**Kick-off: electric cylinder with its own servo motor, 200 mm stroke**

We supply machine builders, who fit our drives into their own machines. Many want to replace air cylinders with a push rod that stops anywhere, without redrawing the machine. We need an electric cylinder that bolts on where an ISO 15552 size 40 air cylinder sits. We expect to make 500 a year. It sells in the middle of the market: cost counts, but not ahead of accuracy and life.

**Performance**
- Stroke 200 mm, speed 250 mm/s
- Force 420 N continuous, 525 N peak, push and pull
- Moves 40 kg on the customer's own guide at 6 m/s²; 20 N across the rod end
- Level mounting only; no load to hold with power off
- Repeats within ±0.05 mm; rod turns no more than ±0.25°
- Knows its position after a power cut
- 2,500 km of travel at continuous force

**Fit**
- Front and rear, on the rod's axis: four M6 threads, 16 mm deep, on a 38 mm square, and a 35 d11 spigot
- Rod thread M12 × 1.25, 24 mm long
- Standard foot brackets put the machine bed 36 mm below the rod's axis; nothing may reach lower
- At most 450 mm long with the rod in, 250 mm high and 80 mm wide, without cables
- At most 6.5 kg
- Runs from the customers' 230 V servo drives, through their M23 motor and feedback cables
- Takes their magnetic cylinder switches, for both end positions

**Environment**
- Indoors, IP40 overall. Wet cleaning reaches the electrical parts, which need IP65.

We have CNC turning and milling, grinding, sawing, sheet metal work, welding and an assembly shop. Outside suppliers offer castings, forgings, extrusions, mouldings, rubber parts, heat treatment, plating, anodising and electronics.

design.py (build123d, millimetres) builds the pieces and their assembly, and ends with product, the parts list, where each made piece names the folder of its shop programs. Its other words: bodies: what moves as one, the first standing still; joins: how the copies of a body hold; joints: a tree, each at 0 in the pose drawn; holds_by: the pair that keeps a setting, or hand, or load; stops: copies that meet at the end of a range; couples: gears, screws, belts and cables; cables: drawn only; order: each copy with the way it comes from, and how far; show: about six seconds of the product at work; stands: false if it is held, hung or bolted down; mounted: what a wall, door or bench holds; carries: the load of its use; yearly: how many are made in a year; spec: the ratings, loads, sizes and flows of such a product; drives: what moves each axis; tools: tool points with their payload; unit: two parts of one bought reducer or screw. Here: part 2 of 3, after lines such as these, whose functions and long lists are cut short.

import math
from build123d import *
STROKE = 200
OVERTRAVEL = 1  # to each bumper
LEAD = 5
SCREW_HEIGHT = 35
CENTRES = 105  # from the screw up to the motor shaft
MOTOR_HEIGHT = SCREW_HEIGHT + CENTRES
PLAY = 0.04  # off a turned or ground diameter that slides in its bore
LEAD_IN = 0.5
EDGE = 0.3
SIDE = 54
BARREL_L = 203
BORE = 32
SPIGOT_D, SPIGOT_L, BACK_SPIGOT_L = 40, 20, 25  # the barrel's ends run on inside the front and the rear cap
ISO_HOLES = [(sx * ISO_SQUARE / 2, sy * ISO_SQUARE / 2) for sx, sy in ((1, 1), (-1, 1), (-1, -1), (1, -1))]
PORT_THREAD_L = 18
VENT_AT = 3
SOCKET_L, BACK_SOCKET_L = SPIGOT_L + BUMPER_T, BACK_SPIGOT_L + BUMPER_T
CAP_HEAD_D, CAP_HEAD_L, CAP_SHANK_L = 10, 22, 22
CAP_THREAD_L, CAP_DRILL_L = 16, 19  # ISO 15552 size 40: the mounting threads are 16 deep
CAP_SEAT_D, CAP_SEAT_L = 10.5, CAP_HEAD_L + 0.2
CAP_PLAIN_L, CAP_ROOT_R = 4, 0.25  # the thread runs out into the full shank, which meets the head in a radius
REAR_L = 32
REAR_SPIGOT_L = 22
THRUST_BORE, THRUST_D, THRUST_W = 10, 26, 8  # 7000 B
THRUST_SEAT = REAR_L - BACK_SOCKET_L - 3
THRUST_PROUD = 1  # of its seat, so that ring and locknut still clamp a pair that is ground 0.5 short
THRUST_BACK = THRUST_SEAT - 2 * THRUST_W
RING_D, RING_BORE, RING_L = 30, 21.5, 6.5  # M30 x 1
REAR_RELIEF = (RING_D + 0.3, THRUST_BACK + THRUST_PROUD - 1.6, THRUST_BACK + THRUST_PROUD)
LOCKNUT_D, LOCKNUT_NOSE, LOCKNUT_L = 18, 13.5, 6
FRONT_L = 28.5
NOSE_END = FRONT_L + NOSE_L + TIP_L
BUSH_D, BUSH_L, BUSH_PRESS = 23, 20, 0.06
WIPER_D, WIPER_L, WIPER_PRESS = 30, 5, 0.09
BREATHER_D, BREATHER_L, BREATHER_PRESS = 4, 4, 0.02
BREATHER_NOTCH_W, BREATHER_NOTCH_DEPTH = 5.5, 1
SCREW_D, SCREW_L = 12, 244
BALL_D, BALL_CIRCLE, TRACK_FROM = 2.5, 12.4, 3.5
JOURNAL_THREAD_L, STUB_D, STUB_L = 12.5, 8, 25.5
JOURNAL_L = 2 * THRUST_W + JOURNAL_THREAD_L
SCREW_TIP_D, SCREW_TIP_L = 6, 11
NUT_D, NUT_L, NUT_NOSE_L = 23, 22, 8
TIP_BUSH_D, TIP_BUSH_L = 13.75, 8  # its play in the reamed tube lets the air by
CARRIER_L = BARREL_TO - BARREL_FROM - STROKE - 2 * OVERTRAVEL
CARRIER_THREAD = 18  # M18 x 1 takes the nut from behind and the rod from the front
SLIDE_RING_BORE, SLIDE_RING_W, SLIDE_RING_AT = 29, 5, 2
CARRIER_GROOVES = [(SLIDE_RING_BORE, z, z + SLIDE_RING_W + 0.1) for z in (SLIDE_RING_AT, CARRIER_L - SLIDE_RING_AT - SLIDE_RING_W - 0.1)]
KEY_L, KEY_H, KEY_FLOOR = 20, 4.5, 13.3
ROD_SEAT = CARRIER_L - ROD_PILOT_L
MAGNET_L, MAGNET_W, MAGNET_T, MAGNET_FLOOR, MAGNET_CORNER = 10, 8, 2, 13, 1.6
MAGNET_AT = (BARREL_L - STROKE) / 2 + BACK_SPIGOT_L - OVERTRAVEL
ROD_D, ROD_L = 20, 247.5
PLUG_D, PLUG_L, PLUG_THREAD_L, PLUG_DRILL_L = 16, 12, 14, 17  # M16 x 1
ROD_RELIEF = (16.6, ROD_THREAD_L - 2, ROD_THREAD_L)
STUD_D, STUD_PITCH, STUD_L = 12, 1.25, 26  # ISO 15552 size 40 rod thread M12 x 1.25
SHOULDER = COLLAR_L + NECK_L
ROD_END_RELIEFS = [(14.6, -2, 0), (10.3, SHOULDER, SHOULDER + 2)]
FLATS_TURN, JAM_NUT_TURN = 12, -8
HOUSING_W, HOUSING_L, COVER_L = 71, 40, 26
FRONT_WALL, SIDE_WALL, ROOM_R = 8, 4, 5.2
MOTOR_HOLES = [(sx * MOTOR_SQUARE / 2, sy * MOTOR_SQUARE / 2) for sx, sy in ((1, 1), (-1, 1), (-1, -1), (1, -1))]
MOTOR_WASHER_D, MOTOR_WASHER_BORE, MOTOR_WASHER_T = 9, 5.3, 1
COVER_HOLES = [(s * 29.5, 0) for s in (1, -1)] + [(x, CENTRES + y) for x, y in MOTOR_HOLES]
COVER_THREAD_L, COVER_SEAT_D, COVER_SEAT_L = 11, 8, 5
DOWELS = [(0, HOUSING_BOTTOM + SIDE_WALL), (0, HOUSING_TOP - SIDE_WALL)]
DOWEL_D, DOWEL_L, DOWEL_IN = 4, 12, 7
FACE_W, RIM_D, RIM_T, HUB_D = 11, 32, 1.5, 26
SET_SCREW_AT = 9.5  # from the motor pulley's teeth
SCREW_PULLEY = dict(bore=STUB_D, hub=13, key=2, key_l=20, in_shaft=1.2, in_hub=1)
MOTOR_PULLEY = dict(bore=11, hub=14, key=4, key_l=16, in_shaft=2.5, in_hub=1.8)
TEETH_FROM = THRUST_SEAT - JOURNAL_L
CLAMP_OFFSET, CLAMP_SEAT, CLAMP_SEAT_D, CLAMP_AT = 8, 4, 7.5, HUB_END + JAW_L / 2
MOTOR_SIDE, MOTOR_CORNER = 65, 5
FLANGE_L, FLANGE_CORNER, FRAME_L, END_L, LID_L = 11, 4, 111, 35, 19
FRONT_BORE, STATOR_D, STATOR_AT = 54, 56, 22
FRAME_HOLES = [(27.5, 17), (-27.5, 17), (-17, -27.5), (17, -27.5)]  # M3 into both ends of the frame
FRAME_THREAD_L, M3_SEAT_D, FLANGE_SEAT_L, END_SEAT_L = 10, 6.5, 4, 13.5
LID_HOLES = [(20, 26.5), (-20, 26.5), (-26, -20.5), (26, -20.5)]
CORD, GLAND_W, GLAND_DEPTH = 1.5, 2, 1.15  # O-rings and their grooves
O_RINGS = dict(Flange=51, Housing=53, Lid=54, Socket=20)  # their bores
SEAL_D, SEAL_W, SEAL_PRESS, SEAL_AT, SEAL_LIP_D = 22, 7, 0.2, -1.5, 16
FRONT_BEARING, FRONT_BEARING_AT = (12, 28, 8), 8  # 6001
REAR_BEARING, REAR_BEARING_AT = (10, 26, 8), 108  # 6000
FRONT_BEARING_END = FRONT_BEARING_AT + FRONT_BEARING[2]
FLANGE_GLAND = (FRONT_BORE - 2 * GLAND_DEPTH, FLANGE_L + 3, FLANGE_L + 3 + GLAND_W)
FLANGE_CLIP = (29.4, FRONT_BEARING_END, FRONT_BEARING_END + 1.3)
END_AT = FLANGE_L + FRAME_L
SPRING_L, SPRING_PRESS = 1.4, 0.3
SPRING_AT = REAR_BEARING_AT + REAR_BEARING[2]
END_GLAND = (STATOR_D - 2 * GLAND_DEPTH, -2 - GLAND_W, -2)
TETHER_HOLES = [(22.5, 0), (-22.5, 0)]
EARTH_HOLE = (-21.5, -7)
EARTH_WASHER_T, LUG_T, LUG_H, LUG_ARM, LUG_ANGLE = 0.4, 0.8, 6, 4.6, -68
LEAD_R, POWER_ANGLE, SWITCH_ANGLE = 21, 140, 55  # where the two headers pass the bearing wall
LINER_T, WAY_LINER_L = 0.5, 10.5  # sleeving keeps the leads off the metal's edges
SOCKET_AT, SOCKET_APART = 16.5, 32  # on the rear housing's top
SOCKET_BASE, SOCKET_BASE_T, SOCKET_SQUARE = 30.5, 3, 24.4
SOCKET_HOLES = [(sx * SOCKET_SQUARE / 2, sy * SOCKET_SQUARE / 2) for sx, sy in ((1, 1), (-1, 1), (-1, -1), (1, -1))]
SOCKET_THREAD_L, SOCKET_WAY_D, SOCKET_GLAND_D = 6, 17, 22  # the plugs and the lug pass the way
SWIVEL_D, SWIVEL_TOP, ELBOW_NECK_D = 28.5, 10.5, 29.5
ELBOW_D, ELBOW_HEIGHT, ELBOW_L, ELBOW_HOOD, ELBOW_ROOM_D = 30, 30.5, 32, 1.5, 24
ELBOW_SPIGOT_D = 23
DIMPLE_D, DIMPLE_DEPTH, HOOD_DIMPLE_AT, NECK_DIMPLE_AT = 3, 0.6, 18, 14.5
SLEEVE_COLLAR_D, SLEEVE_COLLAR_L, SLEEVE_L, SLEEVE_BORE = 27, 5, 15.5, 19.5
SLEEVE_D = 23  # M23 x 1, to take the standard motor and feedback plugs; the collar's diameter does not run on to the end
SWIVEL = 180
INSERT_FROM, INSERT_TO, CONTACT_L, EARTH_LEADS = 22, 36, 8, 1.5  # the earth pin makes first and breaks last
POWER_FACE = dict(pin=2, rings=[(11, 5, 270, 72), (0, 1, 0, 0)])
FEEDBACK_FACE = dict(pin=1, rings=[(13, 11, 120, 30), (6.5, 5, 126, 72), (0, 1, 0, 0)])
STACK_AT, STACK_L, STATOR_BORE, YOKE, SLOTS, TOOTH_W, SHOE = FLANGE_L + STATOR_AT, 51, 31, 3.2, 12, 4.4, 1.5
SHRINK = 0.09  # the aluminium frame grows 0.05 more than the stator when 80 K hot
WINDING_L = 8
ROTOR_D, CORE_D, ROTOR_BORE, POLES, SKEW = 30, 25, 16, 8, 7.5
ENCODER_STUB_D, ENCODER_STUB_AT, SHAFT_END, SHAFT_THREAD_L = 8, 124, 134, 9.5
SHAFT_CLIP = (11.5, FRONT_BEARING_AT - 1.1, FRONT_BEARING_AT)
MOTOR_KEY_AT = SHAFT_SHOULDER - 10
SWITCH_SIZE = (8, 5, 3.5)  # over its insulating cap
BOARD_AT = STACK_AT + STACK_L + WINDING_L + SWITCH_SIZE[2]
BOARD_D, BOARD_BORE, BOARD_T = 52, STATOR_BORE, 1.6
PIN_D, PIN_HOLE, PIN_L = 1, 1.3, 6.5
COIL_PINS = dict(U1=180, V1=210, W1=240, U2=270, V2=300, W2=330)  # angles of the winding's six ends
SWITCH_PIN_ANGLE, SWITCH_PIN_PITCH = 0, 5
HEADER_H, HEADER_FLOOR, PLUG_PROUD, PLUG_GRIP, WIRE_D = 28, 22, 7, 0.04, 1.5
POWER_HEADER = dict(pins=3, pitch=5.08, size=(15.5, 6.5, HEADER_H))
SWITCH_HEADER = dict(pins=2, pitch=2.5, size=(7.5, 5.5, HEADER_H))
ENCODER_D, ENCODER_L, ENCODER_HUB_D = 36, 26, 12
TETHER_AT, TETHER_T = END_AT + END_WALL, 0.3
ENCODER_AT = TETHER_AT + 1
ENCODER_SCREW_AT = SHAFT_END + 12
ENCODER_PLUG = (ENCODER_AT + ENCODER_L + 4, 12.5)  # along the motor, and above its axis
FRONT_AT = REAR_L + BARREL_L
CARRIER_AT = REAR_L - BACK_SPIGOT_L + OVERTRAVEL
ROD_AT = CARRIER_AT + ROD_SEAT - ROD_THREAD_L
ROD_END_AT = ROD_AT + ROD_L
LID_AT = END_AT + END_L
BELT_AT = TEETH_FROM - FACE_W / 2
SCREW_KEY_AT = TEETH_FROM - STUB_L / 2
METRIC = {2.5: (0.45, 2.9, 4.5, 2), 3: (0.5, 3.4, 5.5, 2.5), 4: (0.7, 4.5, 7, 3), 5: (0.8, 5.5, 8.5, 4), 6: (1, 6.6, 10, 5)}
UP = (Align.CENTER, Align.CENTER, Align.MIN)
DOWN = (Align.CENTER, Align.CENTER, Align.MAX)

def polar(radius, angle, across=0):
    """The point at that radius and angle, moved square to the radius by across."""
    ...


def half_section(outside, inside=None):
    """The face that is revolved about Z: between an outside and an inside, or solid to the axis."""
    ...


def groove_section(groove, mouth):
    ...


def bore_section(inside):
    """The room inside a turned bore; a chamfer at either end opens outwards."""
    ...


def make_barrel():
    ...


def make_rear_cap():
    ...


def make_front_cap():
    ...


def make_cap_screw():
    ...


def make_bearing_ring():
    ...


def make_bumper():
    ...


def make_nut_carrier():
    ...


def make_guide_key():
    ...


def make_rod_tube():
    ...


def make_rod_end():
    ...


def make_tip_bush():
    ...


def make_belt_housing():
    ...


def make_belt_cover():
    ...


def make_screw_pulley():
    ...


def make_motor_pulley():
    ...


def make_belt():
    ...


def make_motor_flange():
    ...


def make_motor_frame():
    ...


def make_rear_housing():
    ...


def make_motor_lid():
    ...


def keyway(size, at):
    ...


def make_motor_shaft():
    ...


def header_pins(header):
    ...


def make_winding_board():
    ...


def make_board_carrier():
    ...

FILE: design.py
# ======== Bought units
def make_ball_screw():
    thread_at, stub_at, tip_end = -2 * THRUST_W + THRUST_PROUD, -JOURNAL_L - STUB_L, SCREW_L + SCREW_TIP_L
    with BuildPart() as turn:  # one turn of the ball track
        with BuildLine():
            Helix(LEAD, LEAD, BALL_CIRCLE / 2)
        with BuildSketch(Plane.XZ):
            with Locations((BALL_CIRCLE / 2, 0)):
                Circle(BALL_D / 2)
        sweep(is_frenet=True)
    with BuildPart() as screw:
        revolve(half_section([(STUB_D - 0.02, stub_at, LEAD_IN), (STUB_D - 0.02, -JOURNAL_L), (THRUST_BORE, -JOURNAL_L, EDGE), (THRUST_BORE, 0), (SCREW_D, 0), (SCREW_D, SCREW_L, LEAD_IN),
                              (SCREW_TIP_D - PLAY, SCREW_L), (SCREW_TIP_D - PLAY, tip_end, LEAD_IN)]), Axis.Z)
        revolve(groove_section((5, SCREW_L + TIP_BUSH_L + 0.05, SCREW_L + TIP_BUSH_L + 0.8), SCREW_D), Axis.Z, mode=Mode.SUBTRACT)
        revolve(groove_section((THRUST_BORE - 1, thread_at - 1.7, thread_at), SCREW_D), Axis.Z, mode=Mode.SUBTRACT)
        add(keyway(SCREW_PULLEY, SCREW_KEY_AT - THRUST_SEAT), mode=Mode.SUBTRACT)
        with Locations(*[(0, 0, TRACK_FROM + k * LEAD) for k in range(math.ceil(SCREW_L / LEAD))]):
            add(turn.part, mode=Mode.SUBTRACT)
    return screw.part


def make_ball_nut():
    end = NUT_L + NUT_NOSE_L
    with BuildPart() as nut:
        revolve(half_section([(NUT_D - PLAY, 0, EDGE), (NUT_D - PLAY, NUT_L, LEAD_IN), (CARRIER_THREAD, NUT_L), (CARRIER_THREAD, end, 0.6)],
                             [(SCREW_D + 3, 0), (SCREW_D + 3, 1.5), (SCREW_D + 0.1, 1.5), (SCREW_D + 0.1, end)]), Axis.Z)
        with PolarLocations(9.4, 2):  # for a pin spanner
            Cylinder(1, 3, align=UP, mode=Mode.SUBTRACT)
        with BuildSketch(*[Plane((*polar(NUT_D / 2 - 0.4, 60 + 120 * k), 6 + LEAD * k), x_dir=(0, 0, 1), z_dir=(*polar(1, 60 + 120 * k), 0)) for k in range(3)]):  # ball returns
            SlotOverall(9, 4, rotation=40)
        extrude(amount=1, mode=Mode.SUBTRACT)
    return nut.part


def make_inner_ring(bore, outside, width):
    land, ball = bore + 0.32 * (outside - bore), 0.15 * (outside - bore)
    with BuildPart() as ring:
        revolve(half_section([(land, 0), (land, width)], [(bore, 0, EDGE), (bore, width, EDGE)]), Axis.Z)
        with Locations((0, 0, width / 2)):
            Torus((bore + outside) / 4, ball + 0.02, mode=Mode.SUBTRACT)
    return ring.part


def make_outer_ring(bore, outside, width):
    # With both seals, and its row of balls as one ring
    land, ball = outside - 0.32 * (outside - bore), 0.15 * (outside - bore)
    with BuildPart() as ring:
        revolve(half_section([(outside, 0, EDGE), (outside, width, EDGE)], [(land, 0), (land, width)]), Axis.Z)
        for z in (0.3, width - 1.1):
            revolve(groove_section((land, z, z + 0.8), bore + outside - land + 0.06), Axis.Z)
        with Locations((0, 0, width / 2)):
            Torus((bore + outside) / 4, ball)
    return ring.part


def make_locknut():
    with BuildPart() as nut:
        revolve(half_section([(LOCKNUT_D, 0, EDGE), (LOCKNUT_D, LOCKNUT_L - 1.2), (LOCKNUT_NOSE, LOCKNUT_L)], [(THRUST_BORE, 0), (THRUST_BORE, LOCKNUT_L)]), Axis.Z)
        with PolarLocations(LOCKNUT_D / 2, 4):
            Box(4, 3, 2 * LOCKNUT_L, mode=Mode.SUBTRACT)
    return nut.part


def make_magnet():
    with BuildPart() as magnet:
        Box(MAGNET_L, MAGNET_W, MAGNET_T, align=UP)
        chamfer(magnet.edges(), 0.15)
    return magnet.part


def make_slide_ring():
    with BuildPart() as ring:
        revolve(half_section([(BORE - 0.06, 0, EDGE), (BORE - 0.06, SLIDE_RING_W, EDGE)], [(SLIDE_RING_BORE, 0), (SLIDE_RING_BORE, SLIDE_RING_W)]), Axis.Z)
        Box(BORE, 1.5, 2 * SLIDE_RING_W, align=(Align.MIN, Align.CENTER, Align.CENTER), mode=Mode.SUBTRACT)
    return ring.part


def make_rod_bush():
    with BuildPart() as bush:
        revolve(half_section([(BUSH_D + BUSH_PRESS, 0, LEAD_IN), (BUSH_D + BUSH_PRESS, BUSH_L, LEAD_IN)], [(ROD_D, 0, EDGE), (ROD_D, BUSH_L, EDGE)]), Axis.Z)
        Box(0.3, BUSH_D, 2 * BUSH_L, align=(Align.CENTER, Align.MAX, Align.CENTER), mode=Mode.SUBTRACT)
    return bush.part


def make_rod_wiper():
    with BuildPart() as wiper:
        revolve(half_section([(WIPER_D + WIPER_PRESS, 0, LEAD_IN), (WIPER_D + WIPER_PRESS, WIPER_L), (ROD_D + 3.5, WIPER_L), (ROD_D + 1, WIPER_L + 1)],
                             [(ROD_D + 1.5, 0), (ROD_D + 1.5, WIPER_L - 2), (ROD_D - 0.3, WIPER_L), (ROD_D - 0.3, WIPER_L + 1)]), Axis.Z)
    return wiper.part


def make_shaft_seal():
    d = FRONT_BEARING[0]
    with BuildPart() as seal:
        revolve(half_section([(SEAL_D + SEAL_PRESS, 0, LEAD_IN), (SEAL_D + SEAL_PRESS, SEAL_W, LEAD_IN), (SEAL_D - 2.6, SEAL_W), (SEAL_D - 2.6, 2), (d + 4, 2), (d + 4.4, SEAL_W - 0.4)],
                             [(d + 3, 0), (d, 0.3), (d, 0.7), (d + 3, 1.4), (d + 2.8, 2), (d - 0.2, 5), (d + 3, SEAL_W - 0.4)]), Axis.Z)
    return seal.part


def make_o_ring(bore):
    with BuildPart() as ring:
        Torus((bore + CORD) / 2, CORD / 2)
    return ring.part


def make_wave_spring():
    wave = (SPRING_L + SPRING_PRESS - 0.3) / 2
    rims = [Edge.make_spline([(*polar(r, a), wave + wave * math.cos(math.radians(3 * a))) for a in range(0, 360, 10)], periodic=True) for r in (10.7, 12.8)]
    with BuildPart() as spring:
        extrude(Face.make_surface_from_curves(*rims), amount=0.3, dir=(0, 0, 1))
    return spring.part


def make_bore_circlip():
    outer = FLANGE_CLIP[0] / 2
    with BuildPart() as clip:
        with BuildSketch():
            Circle(outer)
            with Locations((0, -0.6)):
                Circle(outer - 2.3, mode=Mode.SUBTRACT)
            with Locations((-4.7, -11.2), (4.7, -11.2)):  # lugs
                Circle(2.3)
                Circle(1, mode=Mode.SUBTRACT)
            Rectangle(5.4, 2 * outer, align=(Align.CENTER, Align.MAX), mode=Mode.SUBTRACT)
        extrude(amount=1.2)
    return clip.part


def make_shaft_circlip():
    inner = SHAFT_CLIP[0] / 2
    with BuildPart() as clip:
        with BuildSketch():
            with Locations((0, 0.35)):
                Circle(inner + 1.45)
            with Locations((-3.3, -6.5), (3.3, -6.5)):  # lugs
                Circle(1.7)
                Circle(0.85, mode=Mode.SUBTRACT)
            Circle(inner, mode=Mode.SUBTRACT)
            Rectangle(3.3, 4 * inner, align=(Align.CENTER, Align.MAX), mode=Mode.SUBTRACT)
        extrude(amount=1)
    return clip.part


def make_e_clip():
    with BuildPart() as clip:
        with BuildSketch():
            Circle(11 / 2)
            Circle(5 / 2, mode=Mode.SUBTRACT)
            Rectangle(11, 4.1, align=(Align.MIN, Align.CENTER), mode=Mode.SUBTRACT)
        extrude(amount=0.7)
    return clip.part


def make_parallel_key(size):
    with BuildPart() as key:
        with BuildSketch():
            SlotOverall(size["key_l"], size["key"])
        extrude(amount=size["key"])
        chamfer(key.faces().filter_by(Axis.Z).edges(), 0.2)
    return key.part


def make_pin(d, length, edge):
    with BuildPart() as pin:
        revolve(half_section([(d, 0, edge), (d, length, edge)]), Axis.Z)
    return pin.part


def make_socket_screw(size, length):
    _, _, head, key = METRIC[size]
    with BuildPart() as screw:
        revolve(half_section([(size, -length, 0.1 * size), (size, 0), (head, 0), (head, size, 0.1 * size)]), Axis.Z)
        with BuildSketch(Plane.XY.offset(size)):
            RegularPolygon(key / 2, 6, major_radius=False)
        extrude(amount=-0.55 * size, mode=Mode.SUBTRACT)
    return screw.part


def make_motor_washer():
    with BuildPart() as washer:
        Cylinder(MOTOR_WASHER_D / 2, MOTOR_WASHER_T, align=UP)
        Hole(MOTOR_WASHER_BORE / 2)
    return washer.part


def make_pan_screw(length):
    with BuildPart() as screw:
        Cylinder(5.6 / 2, 2.4, align=UP)
        fillet(screw.edges().filter_by(GeomType.CIRCLE).sort_by(Axis.Z)[-1], 1.2)
        revolve(half_section([(3, -length, 0.35), (3, 0)]), Axis.Z)
        with BuildSketch(Plane.XY.offset(2.4)):
            Rectangle(3, 0.7)
            Rectangle(0.7, 3)
        extrude(amount=-1.4, mode=Mode.SUBTRACT)
    return screw.part


def make_set_screw(length):
    with BuildPart() as screw:
        revolve(half_section([(4, -length, 0.48), (4, 0)]), Axis.Z)
        with BuildSketch():
            RegularPolygon(1, 6, major_radius=False)
        extrude(amount=-2.3, mode=Mode.SUBTRACT)
    return screw.part


def make_jam_nut():
    with BuildPart() as nut:
        with BuildSketch():
            RegularPolygon(18 / 2, 6, major_radius=False)
        extrude(amount=6)
        revolve(half_section([(17.8, 0), (21, 1), (21, 5), (17.8, 6)], [(STUD_D, 0), (STUD_D, 6)]), Axis.Z, mode=Mode.INTERSECT)
    return nut.part


def make_stator_stack():
    with BuildPart() as stack:
        with BuildSketch():
            Circle((STATOR_D + SHRINK) / 2)
            Circle(STATOR_D / 2 - YOKE, mode=Mode.SUBTRACT)
            Circle(STATOR_BORE / 2 + SHOE)
            with PolarLocations((STATOR_D + STATOR_BORE - YOKE) / 4, SLOTS):
                Rectangle((STATOR_D - STATOR_BORE - YOKE) / 2, TOOTH_W)
            Circle(STATOR_BORE / 2, mode=Mode.SUBTRACT)
            with PolarLocations(STATOR_BORE / 2, SLOTS, start_angle=180 / SLOTS):
                Rectangle(4 * SHOE, 1.6, mode=Mode.SUBTRACT)
        extrude(amount=STACK_L)
    return stack.part


def make_stator_winding():
    outer, inner, top = STATOR_D - 2 * YOKE - 0.1, STATOR_BORE + 2 * SHOE + 0.1, STACK_L + WINDING_L
    with BuildPart() as winding:
        revolve(half_section([(outer, -WINDING_L, 1.2), (outer, top, 1.2)], [(inner, -WINDING_L, 1.2), (inner, top, 1.2)]), Axis.Z)
        with PolarLocations((outer + inner) / 4, SLOTS):  # one coil round each tooth
            Box(outer - inner, TOOTH_W, STACK_L, align=UP, mode=Mode.SUBTRACT)
        with Locations((0, 0, -WINDING_L)):
            with PolarLocations((outer + inner) / 4, SLOTS, start_angle=180 / SLOTS):
                Box(outer - inner, 0.6, top + WINDING_L - 2, align=UP, mode=Mode.SUBTRACT)
        with Locations(*[(*polar(LEAD_R, angle), top) for angle in COIL_PINS.values()]):
            Cylinder(PIN_D / 2, PIN_L, align=UP)
    return winding.part


def make_rotor():
    with BuildSketch() as magnets:
        Circle(ROTOR_D / 2)
        with PolarLocations(ROTOR_D / 2, POLES):
            Rectangle(ROTOR_D - CORE_D, 1.4, mode=Mode.SUBTRACT)
        Circle(ROTOR_BORE / 2, mode=Mode.SUBTRACT)
    with BuildPart() as rotor:
        for row in (0, 1):  # two rows of magnets, offset against cogging
            with BuildSketch(Plane.XY.offset(row * STACK_L / 2)):
                add(magnets.sketch, rotation=row * SKEW)
            extrude(amount=STACK_L / 2)
    return rotor.part


def make_thermal_switch():
    with BuildPart() as switch:
        Box(*SWITCH_SIZE, align=UP)
        with Locations((-SWITCH_PIN_PITCH / 2, 0), (SWITCH_PIN_PITCH / 2, 0)):
            Cylinder(PIN_D / 2, PIN_L, align=UP)
    return switch.part


def make_header(header):
    length, width, height = header["size"]
    with BuildPart() as body:
        Box(length, width, height, align=UP)
        chamfer(body.faces().sort_by(Axis.Z)[-1].edges(), EDGE)
        with Locations((0, 0, HEADER_FLOOR)):
            Box(length - 1.6, width - 1.6, height, align=UP, mode=Mode.SUBTRACT)
            Box(1.6, width, height, align=(Align.CENTER, Align.MIN, Align.MIN), mode=Mode.SUBTRACT)  # for the plug's key
        with Locations(*[(u, 0, height) for u in header_pins(header)]):
            Cylinder(PIN_D / 2, height + BOARD_T + 1.4, align=DOWN)
    return body.part


def make_plug(header):
    length, width, height = header["size"]
    with BuildPart() as plug:
        Box(length - 1.6 + PLUG_GRIP, width - 1.6 + PLUG_GRIP, height - HEADER_FLOOR + PLUG_PROUD, align=UP)
        Box(1.5, width / 2, height - HEADER_FLOOR + PLUG_PROUD, align=(Align.CENTER, Align.MIN, Align.MIN))
        with Locations(*[(u, 0, height - HEADER_FLOOR + PLUG_PROUD) for u in header_pins(header)]):  # each lead is crimped to a contact that grips its pin
            CounterBoreHole(PIN_D / 2, WIRE_D / 2 + 0.1, PLUG_PROUD)
    return plug.part


def make_encoder_body():
    ear, up = TETHER_HOLES[0][0], ENCODER_PLUG[1]
    gap, top = ENCODER_AT - TETHER_AT, ENCODER_AT - TETHER_AT + ENCODER_L
    with BuildPart() as body:
        with BuildSketch():  # spring tether
            Circle(ENCODER_D / 2)
            SlotCenterToCenter(2 * ear, 6.5)
            Circle(ENCODER_D / 2 - 4, mode=Mode.SUBTRACT)
            with Locations(*TETHER_HOLES):
                Circle(METRIC[3][1] / 2, mode=Mode.SUBTRACT)
        extrude(amount=TETHER_T)
        with PolarLocations(ENCODER_D / 2 - 2, 2, start_angle=90):
            Cylinder(1.8, gap, align=UP)
        revolve(half_section([(ENCODER_D, gap, EDGE), (ENCODER_D, top, 1)], [(ENCODER_HUB_D + 0.06, gap), (ENCODER_HUB_D + 0.06, top - 3), (7, top - 3), (7, top)]), Axis.Z)
        with Locations((-2, up, top)):  # keyed socket
            Box(8, 6, 8, align=UP)
        with Locations((0, up, top + 4)):
            Box(8, 4.4, 6.4, mode=Mode.SUBTRACT)
            Box(8, 3, 1.4, align=(Align.CENTER, Align.MIN, Align.CENTER), mode=Mode.SUBTRACT)
    return body.part


def make_encoder_hub():
    start, seat, end = ENCODER_STUB_AT + 2 - SHAFT_END, ENCODER_SCREW_AT - SHAFT_END, ENCODER_AT + ENCODER_L - 3 - SHAFT_END
    with BuildPart() as hub:
        revolve(half_section([(ENCODER_HUB_D, start, EDGE), (ENCODER_HUB_D, end)],
                             [(ENCODER_STUB_D, start, EDGE), (ENCODER_STUB_D, 0), (METRIC[3][1], 0), (METRIC[3][1], seat), (6, seat), (6, end)]), Axis.Z)
    return hub.part


def make_encoder_plug():
    with BuildPart() as plug:
        Box(10, 4.4 + PLUG_GRIP, 6.4 + PLUG_GRIP, align=(Align.MIN, Align.CENTER, Align.CENTER))
        Box(10, 3, 1.3, align=(Align.MIN, Align.MIN, Align.CENTER))
    return plug.part


def make_earth_lug():
    with BuildPart() as lug:
        with BuildSketch():
            Circle(2.8)
            Rectangle(3, 5.4, align=(Align.CENTER, Align.MIN))
            Circle(3.2 / 2, mode=Mode.SUBTRACT)
        extrude(amount=LUG_T)
        with Locations((0, LUG_ARM)):
            Cylinder(1.5, LUG_H, align=UP)
    return lug.part


def make_earth_washer():
    # Its teeth bite through the paint and lock the screw; they are drawn flat
    with BuildPart() as washer:
        with BuildSketch():
            Circle(6 / 2)
            Circle(3.2 / 2, mode=Mode.SUBTRACT)
            with PolarLocations(6 / 2, 9):
                Rectangle(1.4, 0.4, mode=Mode.SUBTRACT)
        extrude(amount=EARTH_WASHER_T)
    return washer.part


def make_way_liner():
    with BuildPart() as liner:
        Cylinder((SOCKET_WAY_D - PLAY) / 2, WAY_LINER_L, align=DOWN)
        Hole(SOCKET_WAY_D / 2 - LINER_T)
    return liner.part


def make_socket_base():
    with BuildPart() as base:
        with BuildSketch():
            RectangleRounded(SOCKET_BASE, SOCKET_BASE, 3)
            with Locations(*SOCKET_HOLES):
                Circle(METRIC[2.5][1] / 2, mode=Mode.SUBTRACT)
        extrude(amount=SOCKET_BASE_T)
        revolve(half_section([(SWIVEL_D, 0), (SWIVEL_D, SWIVEL_TOP, LEAD_IN)]), Axis.Z)
        revolve(bore_section([(SOCKET_WAY_D + 1, 0), (SOCKET_WAY_D + 1, SOCKET_BASE_T), (ELBOW_SPIGOT_D, SOCKET_BASE_T), (ELBOW_SPIGOT_D, SWIVEL_TOP, EDGE)]), Axis.Z, mode=Mode.SUBTRACT)
        revolve(groove_section((SOCKET_GLAND_D - GLAND_W, 0, GLAND_DEPTH), SOCKET_GLAND_D + GLAND_W), Axis.Z, mode=Mode.SUBTRACT)
    return base.part


def make_socket_elbow():
    """Over its base at z = 0; it opens toward -x."""
    radius, mouth = ELBOW_D / 2, Plane.YZ.offset(-ELBOW_L)
    with BuildPart() as elbow:
        with BuildSketch(mouth):
            with Locations((0, ELBOW_HEIGHT)):
                Circle(radius)
        extrude(amount=ELBOW_L + ELBOW_D)
        with BuildSketch(mouth.offset(5)):  # hood
            with Locations((0, ELBOW_HEIGHT + ELBOW_HOOD)):
                Circle(radius + 0.2)
        extrude(amount=ELBOW_L + ELBOW_D)
        with BuildSketch():  # the back is mitred to the neck
            Circle(radius + 0.6)
            Rectangle(ELBOW_L, 2 * ELBOW_D, align=(Align.MAX, Align.CENTER))
        extrude(amount=2 * ELBOW_HEIGHT, mode=Mode.INTERSECT)
        with BuildSketch(mouth.offset(2.5)):  # groove round the mouth
            with Locations((0, ELBOW_HEIGHT)):
                Circle(ELBOW_D)
                Circle(radius - 0.7, mode=Mode.SUBTRACT)
        extrude(amount=1.5, mode=Mode.SUBTRACT)
        with BuildSketch(Plane.XZ):  # a catch rib down each cheek
            with Locations((-radius + 2.5, ELBOW_HEIGHT - 1)):
                SlotOverall(17, 5, rotation=90)
        extrude(amount=radius + 0.7, both=True)
        revolve(half_section([(ELBOW_SPIGOT_D - PLAY, SOCKET_BASE_T + 0.5, LEAD_IN), (ELBOW_SPIGOT_D - PLAY, SWIVEL_TOP), (ELBOW_NECK_D, SWIVEL_TOP, LEAD_IN), (ELBOW_NECK_D, ELBOW_HEIGHT)]), Axis.Z)
        Cylinder(ELBOW_SPIGOT_D / 2 - 1.5, ELBOW_HEIGHT, align=UP, mode=Mode.SUBTRACT)
        with Locations((-HOOD_DIMPLE_AT, 0, ELBOW_HEIGHT + ELBOW_HOOD + radius - DIMPLE_DEPTH)):  # dimples in the hood and in both sides of the neck
            Cylinder(DIMPLE_D / 2, radius, align=UP, mode=Mode.SUBTRACT)
        with Locations(*[Location((0, s * (ELBOW_NECK_D / 2 - DIMPLE_DEPTH), NECK_DIMPLE_AT), (-90 * s, 0, 0)) for s in (1, -1)]):
            Cylinder(DIMPLE_D / 2, radius, align=UP, mode=Mode.SUBTRACT)
        with BuildSketch(mouth):
            with Locations((0, ELBOW_HEIGHT)):
                Circle(ELBOW_ROOM_D / 2)
        extrude(amount=ELBOW_L + 7, mode=Mode.SUBTRACT)
    return elbow.part


def make_socket_sleeve():
    """Along z, which is measured from the neck's axis."""
    start, end = INSERT_FROM - 2, ELBOW_L + SLEEVE_L
    collar = ELBOW_L + SLEEVE_COLLAR_L
    crests = [point for z in range(collar + 1, int(end)) for point in ((SLEEVE_D - 0.2, z), (SLEEVE_D, z + 0.5))]  # the thread as shallow rings
    with BuildPart() as sleeve:
        revolve(half_section([(ELBOW_ROOM_D, start), (ELBOW_ROOM_D, ELBOW_L), (SLEEVE_COLLAR_D, ELBOW_L), (SLEEVE_COLLAR_D, collar, LEAD_IN), (SLEEVE_D, collar), *crests, (SLEEVE_D - 1, end)],
                             [(SLEEVE_BORE - 3, start), (SLEEVE_BORE - 3, INSERT_FROM), (SLEEVE_BORE, INSERT_FROM), (SLEEVE_BORE, end, LEAD_IN)]), Axis.Z)
    return sleeve.part


def contacts(face):
    return [polar(circle / 2, first + k * step) for circle, pins, first, step in face["rings"] for k in range(pins)]


def make_socket_insert(face, leading=0):
    with BuildPart() as insert:
        revolve(half_section([(SLEEVE_BORE, INSERT_FROM, LEAD_IN), (SLEEVE_BORE, INSERT_TO)]), Axis.Z)
        with Locations((0, 0, INSERT_TO)):
            for k, at in enumerate(contacts(face)):
                with Locations(at):
                    Cylinder(face["pin"] / 2, CONTACT_L + leading * (k == 0), align=UP)
            with Locations((0, SLEEVE_BORE / 2 - 1)):  # key
                Box(2, 1.6, 10, align=UP)
    return insert.part


# ======== Places
def on_screw(x, across=0, up=0, turn=0, back=False):
    """On the screw's axis at x, or beside it; back turns the piece to face the rear."""
    return Location((x, across, SCREW_HEIGHT + up)) * Location(Plane.YZ) * Rot(0, 0, turn) * Rot(180 * back, 0, 0)


def on_motor(x, across=0, up=0, turn=0, back=False):
    return on_screw(x, across, CENTRES + up, turn, back)


def radial(distance, angle=0):
    """From a place on an axis: that far out at that angle, with z outwards and x along the axis."""
    return Rot(0, 0, angle) * Location((distance, 0, 0), (0, 90, 0))


def on_board(x, angle):
    return on_motor(x, *polar(LEAD_R, angle), angle - 90)


SOCKETS = [Location((END_AT + SOCKET_AT, s * SOCKET_APART / 2, MOTOR_HEIGHT + MOTOR_SIDE / 2)) for s in (-1, 1)]  # power, feedback
MOUTH = Location((0, 0, ELBOW_HEIGHT)) * Location(Plane.YZ) * Rot(0, 180, 0)

if __name__ == "__main__":
    cap_screw, bumper, guide_key, slide_ring = make_cap_screw(), make_bumper(), make_guide_key(), make_slide_ring()
    thrust_inner, thrust_outer = make_inner_ring(THRUST_BORE, THRUST_D, THRUST_W), make_outer_ring(THRUST_BORE, THRUST_D, THRUST_W)
    housing_screw, cover_screw, motor_screw = make_socket_screw(6, 20), make_socket_screw(4, 30), make_socket_screw(5, 20)
    flange_screw, end_screw, base_screw = make_socket_screw(3, 16), make_socket_screw(3, 30), make_socket_screw(2.5, 8)
    lid_screw, wall_screw, dowel = make_pan_screw(25), make_pan_screw(6), make_pin(DOWEL_D, DOWEL_L, 0.4)
    way_liner, magnet, set_screw, earth_washer, motor_washer = make_way_liner(), make_magnet(), make_set_screw(6), make_earth_washer(), make_motor_washer()
    socket_base, socket_elbow, socket_sleeve, socket_ring = make_socket_base(), make_socket_elbow(), make_socket_sleeve(), make_o_ring(O_RINGS["Socket"])
    screw_hub, motor_hub = on_screw(TEETH_FROM - FACE_W + CLAMP_AT, -CLAMP_OFFSET), on_motor(TEETH_FROM + SET_SCREW_AT, back=True)
    screw_key_floor, motor_key_floor = (size["bore"] / 2 - size["in_shaft"] for size in (SCREW_PULLEY, MOTOR_PULLEY))
    assembly = Compound(children=[
        on_screw(REAR_L) * make_barrel(),  # Barrel-1
        on_screw(0) * make_rear_cap(),  # Rear cap-1
        on_screw(FRONT_AT) * make_front_cap(),  # Front cap-1
        *[on_screw(CAP_SEAT_L, *at, back=True) * cap_screw for at in ISO_HOLES],  # Cap screw
        *[on_screw(FRONT_AT + FRONT_L - CAP_SEAT_L, *at) * cap_screw for at in ISO_HOLES],  # Cap screw
        *[on_screw(x) * bumper for x in (REAR_L - BACK_SOCKET_L, FRONT_AT + SPIGOT_L)],  # Bumper
        on_screw(FRONT_AT + SOCKET_L) * make_rod_bush(),  # Rod bush-1
        on_screw(FRONT_AT + NOSE_END - WIPER_L) * make_rod_wiper(),  # Rod wiper-1
        on_screw(FRONT_AT + VENT_AT) * radial(SIDE / 2 - BREATHER_NOTCH_DEPTH - BREATHER_L, 90) * make_pin(BREATHER_D + BREATHER_PRESS, BREATHER_L, EDGE),  # Breather-1
        *[on_screw(THRUST_SEAT - k * THRUST_W) * thrust_outer for k in (1, 2)],  # Thrust bearing outer ring
        *[on_screw(THRUST_SEAT - k * THRUST_W) * thrust_inner for k in (1, 2)],  # Thrust bearing inner ring
        on_screw(THRUST_BACK - RING_L) * make_bearing_ring(),  # Bearing ring-1
        on_screw(THRUST_BACK - LOCKNUT_L) * make_locknut(),  # Locknut-1
        on_screw(THRUST_SEAT) * make_ball_screw(),  # Ball screw-1
        on_screw(THRUST_SEAT + SCREW_L) * make_tip_bush(),  # Tip bush-1
        on_screw(THRUST_SEAT + SCREW_L + TIP_BUSH_L + 0.05) * make_e_clip(),  # Tip clip-1
        on_screw(CARRIER_AT) * make_ball_nut(),  # Ball nut-1
        on_screw(CARRIER_AT) * make_nut_carrier(),  # Nut carrier-1
        *[on_screw(CARRIER_AT + MAGNET_AT) * radial(MAGNET_FLOOR, angle) * magnet for angle in (180, 0)],  # Magnet
        *[on_screw(CARRIER_AT + CARRIER_L / 2) * radial(KEY_FLOOR, angle) * guide_key for angle in (90, 270)],  # Guide key
        *[on_screw(CARRIER_AT + z + 0.05) * slide_ring for _, z, _ in CARRIER_GROOVES],  # Slide ring
        on_screw(ROD_AT) * make_rod_tube(),  # Rod tube-1
        on_screw(ROD_END_AT, turn=FLATS_TURN) * make_rod_end(),  # Rod end-1
        on_screw(ROD_END_AT + SHOULDER, turn=JAM_NUT_TURN) * make_jam_nut(),  # Jam nut-1
        on_screw(0) * make_belt_housing(),  # Belt housing-1

        *[on_screw(-FRONT_WALL, *at, back=True) * housing_screw for at in ISO_HOLES],  # Housing screw
        *[on_screw(DOWEL_IN - DOWEL_L - HOUSING_L, *at) * dowel for at in DOWELS],  # Dowel
        on_screw(-HOUSING_L) * make_belt_cover(),  # Belt cover-1
        *[on_screw(COVER_SEAT_L - HOUSING_L - COVER_L, *at, back=True) * cover_screw for at in COVER_HOLES],  # Cover screw
        on_screw(TEETH_FROM - FACE_W) * make_screw_pulley(),  # Screw pulley-1
        on_screw(SCREW_KEY_AT) * radial(screw_key_floor) * make_parallel_key(SCREW_PULLEY),  # Screw key-1
        screw_hub * radial(CLAMP_SEAT, 90) * make_socket_screw(4, 12),  # Clamp screw-1
        on_motor(TEETH_FROM, back=True) * make_motor_pulley(),  # Motor pulley-1
        on_motor(MOTOR_KEY_AT) * radial(motor_key_floor) * make_parallel_key(MOTOR_PULLEY),  # Motor key-1
        motor_hub * radial(motor_key_floor + MOTOR_PULLEY["key"] + 6) * set_screw,  # Motor pulley set screw-1
        motor_hub * radial(MOTOR_PULLEY["bore"] / 2 + 6, 90) * set_screw,  # Motor pulley set screw-2
        on_screw(BELT_AT) * make_belt(),  # Belt-1
        on_motor(0) * make_motor_flange(),  # Motor flange-1
        *[on_motor(FLANGE_L, *at) * motor_washer for at in MOTOR_HOLES],  # Motor washer
        *[on_motor(FLANGE_L + MOTOR_WASHER_T, *at) * motor_screw for at in MOTOR_HOLES],  # Motor screw
        *[on_motor(FLANGE_SEAT_L - EARTH_WASHER_T, *at, back=True) * flange_screw for at in FRAME_HOLES],  # Flange screw
        on_motor(SEAL_AT + SEAL_W, back=True) * make_shaft_seal(),  # Shaft seal-1
        on_motor(FLANGE_GLAND[1] + GLAND_W / 2) * make_o_ring(O_RINGS["Flange"]),  # Flange O-ring-1
        on_motor(FRONT_BEARING_AT) * make_outer_ring(*FRONT_BEARING),  # Front bearing outer ring-1
        on_motor(FRONT_BEARING_AT) * make_inner_ring(*FRONT_BEARING),  # Front bearing inner ring-1
        on_motor(FRONT_BEARING_END) * make_bore_circlip(),  # Bore circlip-1
        on_motor(FRONT_BEARING_AT - 1) * make_shaft_circlip(),  # Shaft circlip-1
        on_motor(0) * make_motor_shaft(),  # Motor shaft-1
        on_motor(STACK_AT) * make_rotor(),  # Rotor-1
        on_motor(FLANGE_L) * make_motor_frame(),  # Motor frame-1
        on_motor(STACK_AT) * make_stator_stack(),  # Stator-1
        on_motor(STACK_AT) * make_stator_winding(),  # Stator winding-1
        on_board(BOARD_AT - SWITCH_SIZE[2], SWITCH_PIN_ANGLE) * make_thermal_switch(),  # Thermal switch-1
        on_motor(STACK_AT + STACK_L) * make_board_carrier(),  # Board carrier-1
        on_motor(BOARD_AT) * make_winding_board(),  # Winding board-1
        on_board(BOARD_AT + BOARD_T, POWER_ANGLE) * make_header(POWER_HEADER),  # Phase header-1
        on_board(BOARD_AT + BOARD_T + HEADER_FLOOR, POWER_ANGLE) * make_plug(POWER_HEADER),  # Phase plug-1
        on_board(BOARD_AT + BOARD_T, SWITCH_ANGLE) * make_header(SWITCH_HEADER),  # Switch header-1
        on_board(BOARD_AT + BOARD_T + HEADER_FLOOR, SWITCH_ANGLE) * make_plug(SWITCH_HEADER),  # Switch plug-1
        on_motor(REAR_BEARING_AT) * make_outer_ring(*REAR_BEARING),  # Rear bearing outer ring-1
        on_motor(REAR_BEARING_AT) * make_inner_ring(*REAR_BEARING),  # Rear bearing inner ring-1
        on_motor(SPRING_AT) * make_wave_spring(),  # Wave spring-1
        on_motor(END_AT) * make_rear_housing(),  # Rear housing-1
        on_motor(END_AT + END_GLAND[1] + GLAND_W / 2) * make_o_ring(O_RINGS["Housing"]),  # Housing O-ring-1
        *[on_motor(LID_AT - END_SEAT_L + EARTH_WASHER_T, *at) * end_screw for at in FRAME_HOLES],  # Rear housing screw
        on_motor(TETHER_AT) * make_encoder_body(),  # Encoder-1
        on_motor(SHAFT_END) * make_encoder_hub(),  # Encoder hub-1
        on_motor(ENCODER_SCREW_AT) * make_socket_screw(3, 20),  # Encoder screw-1
        *[on_motor(TETHER_AT + TETHER_T, *at) * wall_screw for at in TETHER_HOLES],  # Tether screw
        on_motor(ENCODER_PLUG[0], -4, ENCODER_PLUG[1]) * make_encoder_plug(),  # Encoder plug-1
        on_motor(TETHER_AT, *EARTH_HOLE) * earth_washer,  # Earth washer-1
        *[on_motor(x, *at) * earth_washer for x in (FLANGE_SEAT_L - EARTH_WASHER_T, LID_AT - END_SEAT_L) for at in FRAME_HOLES],  # Bonding washer
        on_motor(TETHER_AT + EARTH_WASHER_T, *EARTH_HOLE, LUG_ANGLE - 90) * make_earth_lug(),  # Earth lug-1
        on_motor(TETHER_AT + EARTH_WASHER_T + LUG_T, *EARTH_HOLE) * make_pan_screw(8),  # Earth screw-1
        *[place * way_liner for place in SOCKETS],  # Way liner
        on_motor(LID_AT) * make_motor_lid(),  # Motor lid-1
        on_motor(LID_AT + GLAND_DEPTH / 2) * make_o_ring(O_RINGS["Lid"]),  # Lid O-ring-1
        *[on_motor(LID_AT + LID_L, *at) * lid_screw for at in LID_HOLES],  # Lid screw
        *[place * socket_base for place in SOCKETS],  # Socket base
        *[place * socket_elbow for place in SOCKETS],  # Socket elbow
        *[place * MOUTH * socket_sleeve for place in SOCKETS],  # Socket sleeve
        *[place * Pos(0, 0, GLAND_DEPTH / 2) * socket_ring for place in SOCKETS],  # Socket O-ring
        *[place * Pos(x, y, SOCKET_BASE_T) * base_screw for place in SOCKETS for x, y in SOCKET_HOLES],  # Socket screw
        SOCKETS[0] * MOUTH * make_socket_insert(POWER_FACE, EARTH_LEADS),  # Power insert-1
        SOCKETS[1] * MOUTH * make_socket_insert(FEEDBACK_FACE),  # Feedback insert-1
    ])


# ======== The product
def copies(name, count, first=1):
    return [f"{name}-{k}" for k in range(first, first + count)]


def made(name, material, finish, *threads):
    return {name: {"folder": name.lower().replace(" ", "_"), "material": material, "finish": finish, **({"threads": list(threads)} if threads else {})}}


def bought(name, what, material=None, finish=None, grams=None, **more):
    return {name: {key: value for key, value in dict(bought=what, material=material, finish=finish, grams=grams, **more).items() if value}}


def thread(male, d, pitch, z0, z1, at=(0, 0)):
    return {"male": male, "d": d, "pitch": pitch, "from": [*at, z0], "to": [*at, z1]}


def put(names, way=None, travel=None):
    return {"put": [names] if isinstance(names, str) else names, **({"from": way, "travel": travel} if way else {})}


def captive(screw, washer, tip, path):
    """A screw that comes with its washer on; the washer's bore is drawn clear of the plain thread"""
    return [{"group": screw, "steps": [put(screw), put(washer, tip, 32)]}, {"put": ["@" + screw], "path": path}]


def at_motor(x, across, up):
    return [x, across, MOTOR_HEIGHT + up]


def lead(finish, start, socket, bow, rise, pin):
    """A lead that leaves start along the motor, rises with a slack bow (along, across) into a socket's way, passes its neck at rise and ends on its contact at pin (across, up)."""
    x, y, z = SOCKETS[socket].position
    elbow, height = ("power socket", "feedback socket")[socket], z + ELBOW_HEIGHT + pin[1]
    return {"d": WIRE_D, "finish": finish, "through": [
        ["frame", start, FRONT], ["frame", [x + bow[0] - WIRE_BEND, *start[1:]], FRONT], ["frame", [x + bow[0], y + bow[1], start[2] + WIRE_BEND], ABOVE], ["frame", [x + bow[0], y + bow[1], z - 2], ABOVE],
        [elbow, [x + rise[0], y + rise[1], z + ELBOW_HEIGHT - 14], ABOVE], [elbow, [x - 12, y + pin[0], height], REAR], [elbow, [x - INSERT_FROM, y + pin[0], height], REAR]]}


FRONT, REAR, ABOVE, BELOW, FAR, NEAR = [1, 0, 0], [-1, 0, 0], [0, 0, 1], [0, 0, -1], [0, 1, 0], [0, -1, 0]
ALU, PROFILE, SILVER, BLACK = "aluminium 6061-T6", "aluminium 6063-T6", "anodised aluminium", "#151515 paint"
BALL_SCREW = "ball screw and nut 12 x 5, class C7, thread 244 long, nut with M18 x 1 nose, ends machined, 5.4 kN"
THRUST = "angular contact ball bearing 7000 B 2RS, 10 x 26 x 8, ground for pairing"
MOTOR = "frameless servo motor 56 x 51, 12 slots, 8 poles, 230 V, 0.9 N m at 1.9 A, peak 2.8 N m"
ENCODER = "multi-turn absolute encoder 36 mm, 128 sine periods, 4096 turns, 7 to 12 V, with spring tether"
SOCKET = "right-angle motor socket housing M23 x 1 on a square flange, with sealed friction swivel, IP66"
CONTACTS, INSERT = "tinned brass contacts in PA66", "gold-plated brass contacts in PBT"
PINS_AT, WIRE_BEND = BOARD_AT + BOARD_T + HEADER_H, 4 * WIRE_D
LUG_AT = [EARTH_HOLE[k] + polar(LUG_ARM, LUG_ANGLE)[k] for k in (0, 1)]
POWER_PINS, FEEDBACK_PINS = ([(-x, y) for x, y in contacts(face)] for face in (POWER_FACE, FEEDBACK_FACE))

product = {
    "name": "Electric cylinder, size 40, 200 mm stroke, with parallel servo motor",
    "yearly": 500,
    "pieces": {
        **made("Barrel", PROFILE, "#d4d6d2 anodised aluminium", *[thread(False, 6, 1, z, z + PORT_THREAD_L, at) for at in ISO_HOLES for z in (0, BARREL_L - PORT_THREAD_L)]),
        **made("Rear cap", ALU, SILVER, thread(False, RING_D, 1, -REAR_SPIGOT_L, REAR_RELIEF[1])),
        **made("Front cap", ALU, SILVER),
        **made("Cap screw", "steel C45", "zinc steel", thread(True, 6, 1, -CAP_SHANK_L, -CAP_PLAIN_L), thread(False, 6, 1, CAP_HEAD_L - CAP_THREAD_L, CAP_HEAD_L)),
        **made("Bumper", "rubber NBR", "black rubber"),
        **made("Bearing ring", "free-cutting steel 11SMnPb30", "blackened steel", thread(True, RING_D, 1, 0, RING_L)),
        **made("Nut carrier", ALU, "aluminium", thread(False, CARRIER_THREAD, 1, NUT_L, ROD_SEAT)),
        **made("Guide key", "acetal (POM)", "#e8d060 plastic"),
        **made("Tip bush", "acetal (POM)", "#e8d060 plastic"),
        **made("Rod tube", "stainless steel 304", "stainless steel", thread(True, CARRIER_THREAD, 1, 0, ROD_RELIEF[1]), thread(False, PLUG_D, 1, ROD_L - PLUG_THREAD_L, ROD_L)),
        **made("Rod end", "stainless steel 303", "stainless steel", thread(True, PLUG_D, 1, -PLUG_L, ROD_END_RELIEFS[0][1]), thread(True, STUD_D, STUD_PITCH, ROD_END_RELIEFS[1][2], SHOULDER + STUD_L)),
        **made("Belt housing", ALU, SILVER),
        **made("Belt cover", ALU, SILVER),
        **made("Screw pulley", ALU, "aluminium"),
        **made("Motor pulley", ALU, "aluminium"),
        **made("Motor flange", ALU, BLACK),
        **made("Motor frame", PROFILE, BLACK),
        **made("Rear housing", ALU, BLACK),
        **made("Motor lid", ALU, BLACK),
        **made("Motor shaft", "steel C45", "bright steel"),
        **made("Winding board", "FR4", "green"),
        **made("Board carrier", "phenolic laminate", "#7a4a22 plastic"),
        **bought("Ball screw", BALL_SCREW, "bearing steel", "bright steel", 220, threads=[thread(True, SCREW_D, LEAD, 0, SCREW_L), thread(True, THRUST_BORE, 0.75, -JOURNAL_L, -2 * THRUST_W)]),
        **bought("Ball nut", BALL_SCREW, "bearing steel", "grey steel", 58, threads=[thread(False, SCREW_D, LEAD, 0, NUT_L + NUT_NOSE_L), thread(True, CARRIER_THREAD, 1, NUT_L, NUT_L + NUT_NOSE_L)]),
        **bought("Thrust bearing outer ring", THRUST, "bearing steel", "bright steel", 14),
        **bought("Thrust bearing inner ring", THRUST, "bearing steel", "bright steel", 6),
        **bought("Locknut", "self-locking slotted bearing nut M10 x 0.75", "steel", "blackened steel", 7, threads=[thread(False, THRUST_BORE, 0.75, 0, LOCKNUT_L)]),
        **bought("Slide ring", "split guide ring 32 x 29 x 5, acetal", "acetal (POM)", "#e8d060 plastic", 1, flexible=True),
        **bought("Rod bush", "wrapped composite bush 20 x 23 x 20", "mild steel strip with sintered bronze and PTFE lining", "tin-plated steel", 15),
        **bought("Rod wiper", "steel-cased press-in rod wiper 20 x 30 x 5, polyurethane", "polyurethane rubber", "black rubber", 3),  # its case is drawn as one with the lip
        **bought("Breather", "sintered bronze breather plug 4 x 4, sized to s6", "sintered bronze", "brass", 0.3),
        **bought("Tip clip", "DIN6799 5"),
        **bought("Magnet", "block magnet 10 x 8 x 2, neodymium N42H, magnetised along its length", "neodymium", "nickel", 1.2),
        **bought("Jam nut", "ISO4035 M12x1.25", finish="zinc steel"),
        **bought("Housing screw", "ISO4762 M6x20"),
        **bought("Cover screw", "ISO4762 M4x30"),
        **bought("Dowel", "ISO2338 4x12"),
        **bought("Belt", "timing belt round-tooth 5 mm, 9 wide, endless, 300 long, 60 teeth", "rubber", "black rubber", 10, flexible=True),
        **bought("Screw key", "parallel key DIN6885 A 2 x 2 x 20, steel C45", "steel C45", "bright steel", 0.6),
        **bought("Motor key", "parallel key DIN6885 A 4 x 4 x 16, steel C45", "steel C45", "bright steel", 1.9),
        **bought("Clamp screw", "ISO4762 M4x12"),
        **bought("Motor pulley set screw", "ISO4026 M4x6"),
        **bought("Motor screw", "ISO4762 M5x20", finish="bright steel"),
        **bought("Motor washer", "captive small washer ISO 10673 S for M5, 9 x 1, 300 HV", "steel", "bright steel", 0.3),
        **bought("Flange screw", "ISO4762 M3x16", finish="zinc steel"),
        **bought("Rear housing screw", "ISO4762 M3x30", finish="zinc steel"),
        **bought("Encoder screw", "ISO4762 M3x20"),
        **bought("Socket screw", "ISO4762 M2.5x8", finish="blackened steel"),
        **bought("Lid screw", "ISO7045 M3x25", finish="blackened steel"),
        **bought("Tether screw", "ISO7045 M3x6"),
        **bought("Earth screw", "ISO7045 M3x8"),
        **bought("Earth washer", "serrated lock washer DIN 6798 A 3.2, 6 x 0.4", "spring steel", "zinc steel", 0.05),
        **bought("Bonding washer", "captive serrated lock washer for M3, 6 x 0.4", "spring steel", "zinc steel", 0.05),
        **bought("Way liner", "silicone sleeving 16 x 0.5, 10.5 long", "silicone", "#b5482e plastic", 0.3),
        **bought("Shaft seal", "rotary shaft seal 12 x 22 x 7, type AS, nbr", "rubber", "black rubber", 4.1),
        **{f"{name} O-ring": {"bought": f"ORING {bore}x{CORD}"} for name, bore in O_RINGS.items()},
        **bought("Front bearing outer ring", "BEARING 6001"),
        **bought("Front bearing inner ring", "BEARING 6001"),
        **bought("Rear bearing outer ring", "BEARING 6000"),
        **bought("Rear bearing inner ring", "BEARING 6000"),
        **bought("Bore circlip", "bore circlip DIN 472 28 x 1.2, groove 29.4 x 1.3", "spring steel", "blackened spring steel", 1.8),
        **bought("Shaft circlip", "shaft circlip DIN 471 12 x 1, groove 11.5 x 1.1", "spring steel", "blackened spring steel", 0.5),
        **bought("Wave spring", "wave spring washer for bearing 6000, 25.6 x 21.4 x 0.3, 2.6 high when free, 40 N at 1.4", "spring steel", "bright steel", 0.4, flexible=True),
        **bought("Stator", MOTOR, "laminated silicon steel", "steel", 410),
        **bought("Stator winding", MOTOR, "copper, potted", "copper", 170),
        **bought("Rotor", MOTOR, "steel core with neodymium magnets", "nickel", 185),
        **bought("Thermal switch", "thermal switch 140 C, normally closed, 24 V 1 A, in an insulating cap: reinforced insulation for 300 V, tested at 4 kV", "PPS", "white plastic", 0.4),
        **bought("Phase header", "keyed elevated header, 3 pins, 5.08 pitch, 28 high, 400 V 10 A", CONTACTS, "white plastic", 3.5),
        **bought("Phase plug", "keyed latching crimp plug, 3 ways, 5.08 pitch, 400 V 10 A", CONTACTS, "white plastic", 1),
        **bought("Switch header", "keyed elevated header, 2 pins, 2.5 pitch, 28 high, 3 A", CONTACTS, "white plastic", 1.5),
        **bought("Switch plug", "keyed latching crimp plug, 2 ways, 2.5 pitch, 3 A", CONTACTS, "white plastic", 0.3),
        **bought("Encoder", ENCODER, "aluminium", "#4a6fa5 paint", 55),
        **bought("Encoder hub", ENCODER, "stainless steel", "bright steel", 15),
        **bought("Encoder plug", "keyed latching crimp plug, 8 ways, 1.25 pitch, 1 A", CONTACTS, "white plastic", 0.3),
        **bought("Earth lug", "crimp ring terminal M3, bent up, 0.5-1.5 mm2", "tinned copper", "tin", 0.5),
        **bought("Socket base", SOCKET, "die-cast aluminium", BLACK, 11),
        **bought("Socket elbow", SOCKET, "die-cast aluminium", BLACK, 50),
        **bought("Socket sleeve", SOCKET, "brass", "nickel", 30),
        **bought("Power insert", "M23 power socket insert, 6-pole, 5 pins and leading earth with its spring to the shell, 630 V 20 A", INSERT, "dark grey plastic", 10),
        **bought("Feedback insert", "M23 signal socket insert, 17-pole, 125 V 3.6 A", INSERT, "dark grey plastic", 8),
    },
    "bodies": {
        "frame": ["Barrel-1"],
        "rod": ["Nut carrier-1", "Ball nut-1", *copies("Magnet", 2), *copies("Guide key", 2), *copies("Slide ring", 2), "Rod tube-1", "Rod end-1", "Jam nut-1"],
        "screw": ["Ball screw-1", *copies("Thrust bearing inner ring", 2), "Locknut-1", "Tip bush-1", "Tip clip-1", "Screw pulley-1", "Screw key-1", "Clamp screw-1"],
        "rotor": ["Motor shaft-1", "Rotor-1", "Front bearing inner ring-1", "Rear bearing inner ring-1", "Shaft circlip-1", "Encoder hub-1", "Encoder screw-1", "Motor pulley-1", "Motor key-1", *copies("Motor pulley set screw", 2)],
        "power socket": ["Socket elbow-1", "Socket sleeve-1", "Power insert-1"],
        "feedback socket": ["Socket elbow-2", "Socket sleeve-2", "Feedback insert-1"],
    },
    "joins": [
        ["Rod bush-1", "Front cap-1", "press"], ["Rod wiper-1", "Front cap-1", "press"], ["Breather-1", "Front cap-1", "press"],
        ["Ball nut-1", "Nut carrier-1", "glue"], ["Rod tube-1", "Nut carrier-1", "glue"], ["Rod end-1", "Rod tube-1", "glue"], ["Bearing ring-1", "Rear cap-1", "glue"],  # threaded and bonded
        *[[magnet, "Nut carrier-1", "glue"] for magnet in copies("Magnet", 2)],
        ["Tip clip-1", "Ball screw-1", "snap"], ["Screw pulley-1", "Ball screw-1", "clamp"],
        *[[ring, "Nut carrier-1", "snap"] for ring in copies("Slide ring", 2)],
        *[[key, "Nut carrier-1", "press"] for key in copies("Guide key", 2)],
        *[[pin, "Belt housing-1", "press"] for pin in copies("Dowel", 2)],
        ["Shaft seal-1", "Motor flange-1", "press"], ["Bore circlip-1", "Motor flange-1", "snap"], ["Shaft circlip-1", "Motor shaft-1", "snap"],
        ["Front bearing inner ring-1", "Motor shaft-1", "press"], ["Rear bearing inner ring-1", "Motor shaft-1", "press"],
        ["Rotor-1", "Motor shaft-1", "glue"], ["Stator-1", "Motor frame-1", "press"], ["Thermal switch-1", "Stator winding-1", "glue"],
        *[[part, "Winding board-1", "solder"] for part in ("Stator winding-1", "Thermal switch-1", "Phase header-1", "Switch header-1")],
        ["Board carrier-1", "Motor frame-1", "glue"], ["Winding board-1", "Board carrier-1", "glue"],  # with the resin that also fills the switch's window
        *[[liner, "Rear housing-1", "glue"] for liner in copies("Way liner", 2)],
        # As sold, the three plugs and both inserts are held by latches of their own, which are not drawn
        ["Phase plug-1", "Phase header-1", "press"], ["Switch plug-1", "Switch header-1", "press"], ["Encoder plug-1", "Encoder-1", "press"],
        ["Power insert-1", "Socket sleeve-1", "press"], ["Feedback insert-1", "Socket sleeve-2", "press"],
    ],
    "joints": [
        {"name": "stroke", "type": "slide", "on": "frame", "moves": "rod", "at": [FRONT_AT + FRONT_L, 0, SCREW_HEIGHT], "axis": FRONT, "range": [-OVERTRAVEL, STROKE + OVERTRAVEL]},
        {"name": "screw", "type": "hinge", "on": "frame", "moves": "screw", "at": [THRUST_SEAT - THRUST_W, 0, SCREW_HEIGHT], "axis": FRONT},
        {"name": "rotor", "type": "hinge", "on": "frame", "moves": "rotor", "at": at_motor(FRONT_BEARING_END, 0, 0), "axis": FRONT},
        # Each socket is turned outwards by hand, and stays by the friction of its own swivel.
        *[{"name": f"{name} swivel", "type": "hinge", "on": "frame", "moves": f"{name} socket", "at": list(SOCKETS[k].position), "axis": way, "range": [0, SWIVEL],
           "holds_by": [f"Socket base-{k + 1}", f"Socket elbow-{k + 1}"]} for k, (name, way) in enumerate((("power", ABOVE), ("feedback", BELOW)))],
    ],
    "stops": [{"joint": "stroke", "at": -OVERTRAVEL, "between": ["Nut carrier-1", "Bumper-1"]}, {"joint": "stroke", "at": STROKE + OVERTRAVEL, "between": ["Nut carrier-1", "Bumper-2"]}],
    "couples": [
        {"follows": "screw", "drive": "stroke", "ratio": -360 / LEAD, "between": ["Ball screw-1", "Ball nut-1"], "unit": True},
        {"follows": "rotor", "drive": "screw", "between": ["Motor pulley-1", "Screw pulley-1"], "belt": "Belt-1"},
    ],
    # 420 N and 525 N take 0.41 and 0.52 N m at the motor, at 81 % efficiency; 6 m/s2 takes 0.32 N m more for what turns; 250 mm/s is 3,000 rpm.
    # The motor could give more, so the servo drive is set to the cylinder: 1.8 A (0.85 N m, 59 N in the belt) while it accelerates, and 1.1 A (525 N) at a stall.
    "drives": [{"joint": "stroke", "by": ["Stator-1", "Rotor-1"], "rated": 420, "peak": 525, "speed": 250, "brake": False}],
    # This version is rated for level use only: it has no holding brake and its screw runs back, so a lifted load takes the braked version.
    # The payload is pushed and pulled, 240 N at 6 m/s2; the rod bears 20 N across, and the weight belongs on an outside guide, which is not drawn
    "tools": [{"on": "Rod end-1", "at": [ROD_END_AT + SHOULDER + STUD_L, 0, SCREW_HEIGHT], "payload_kg": 40}],
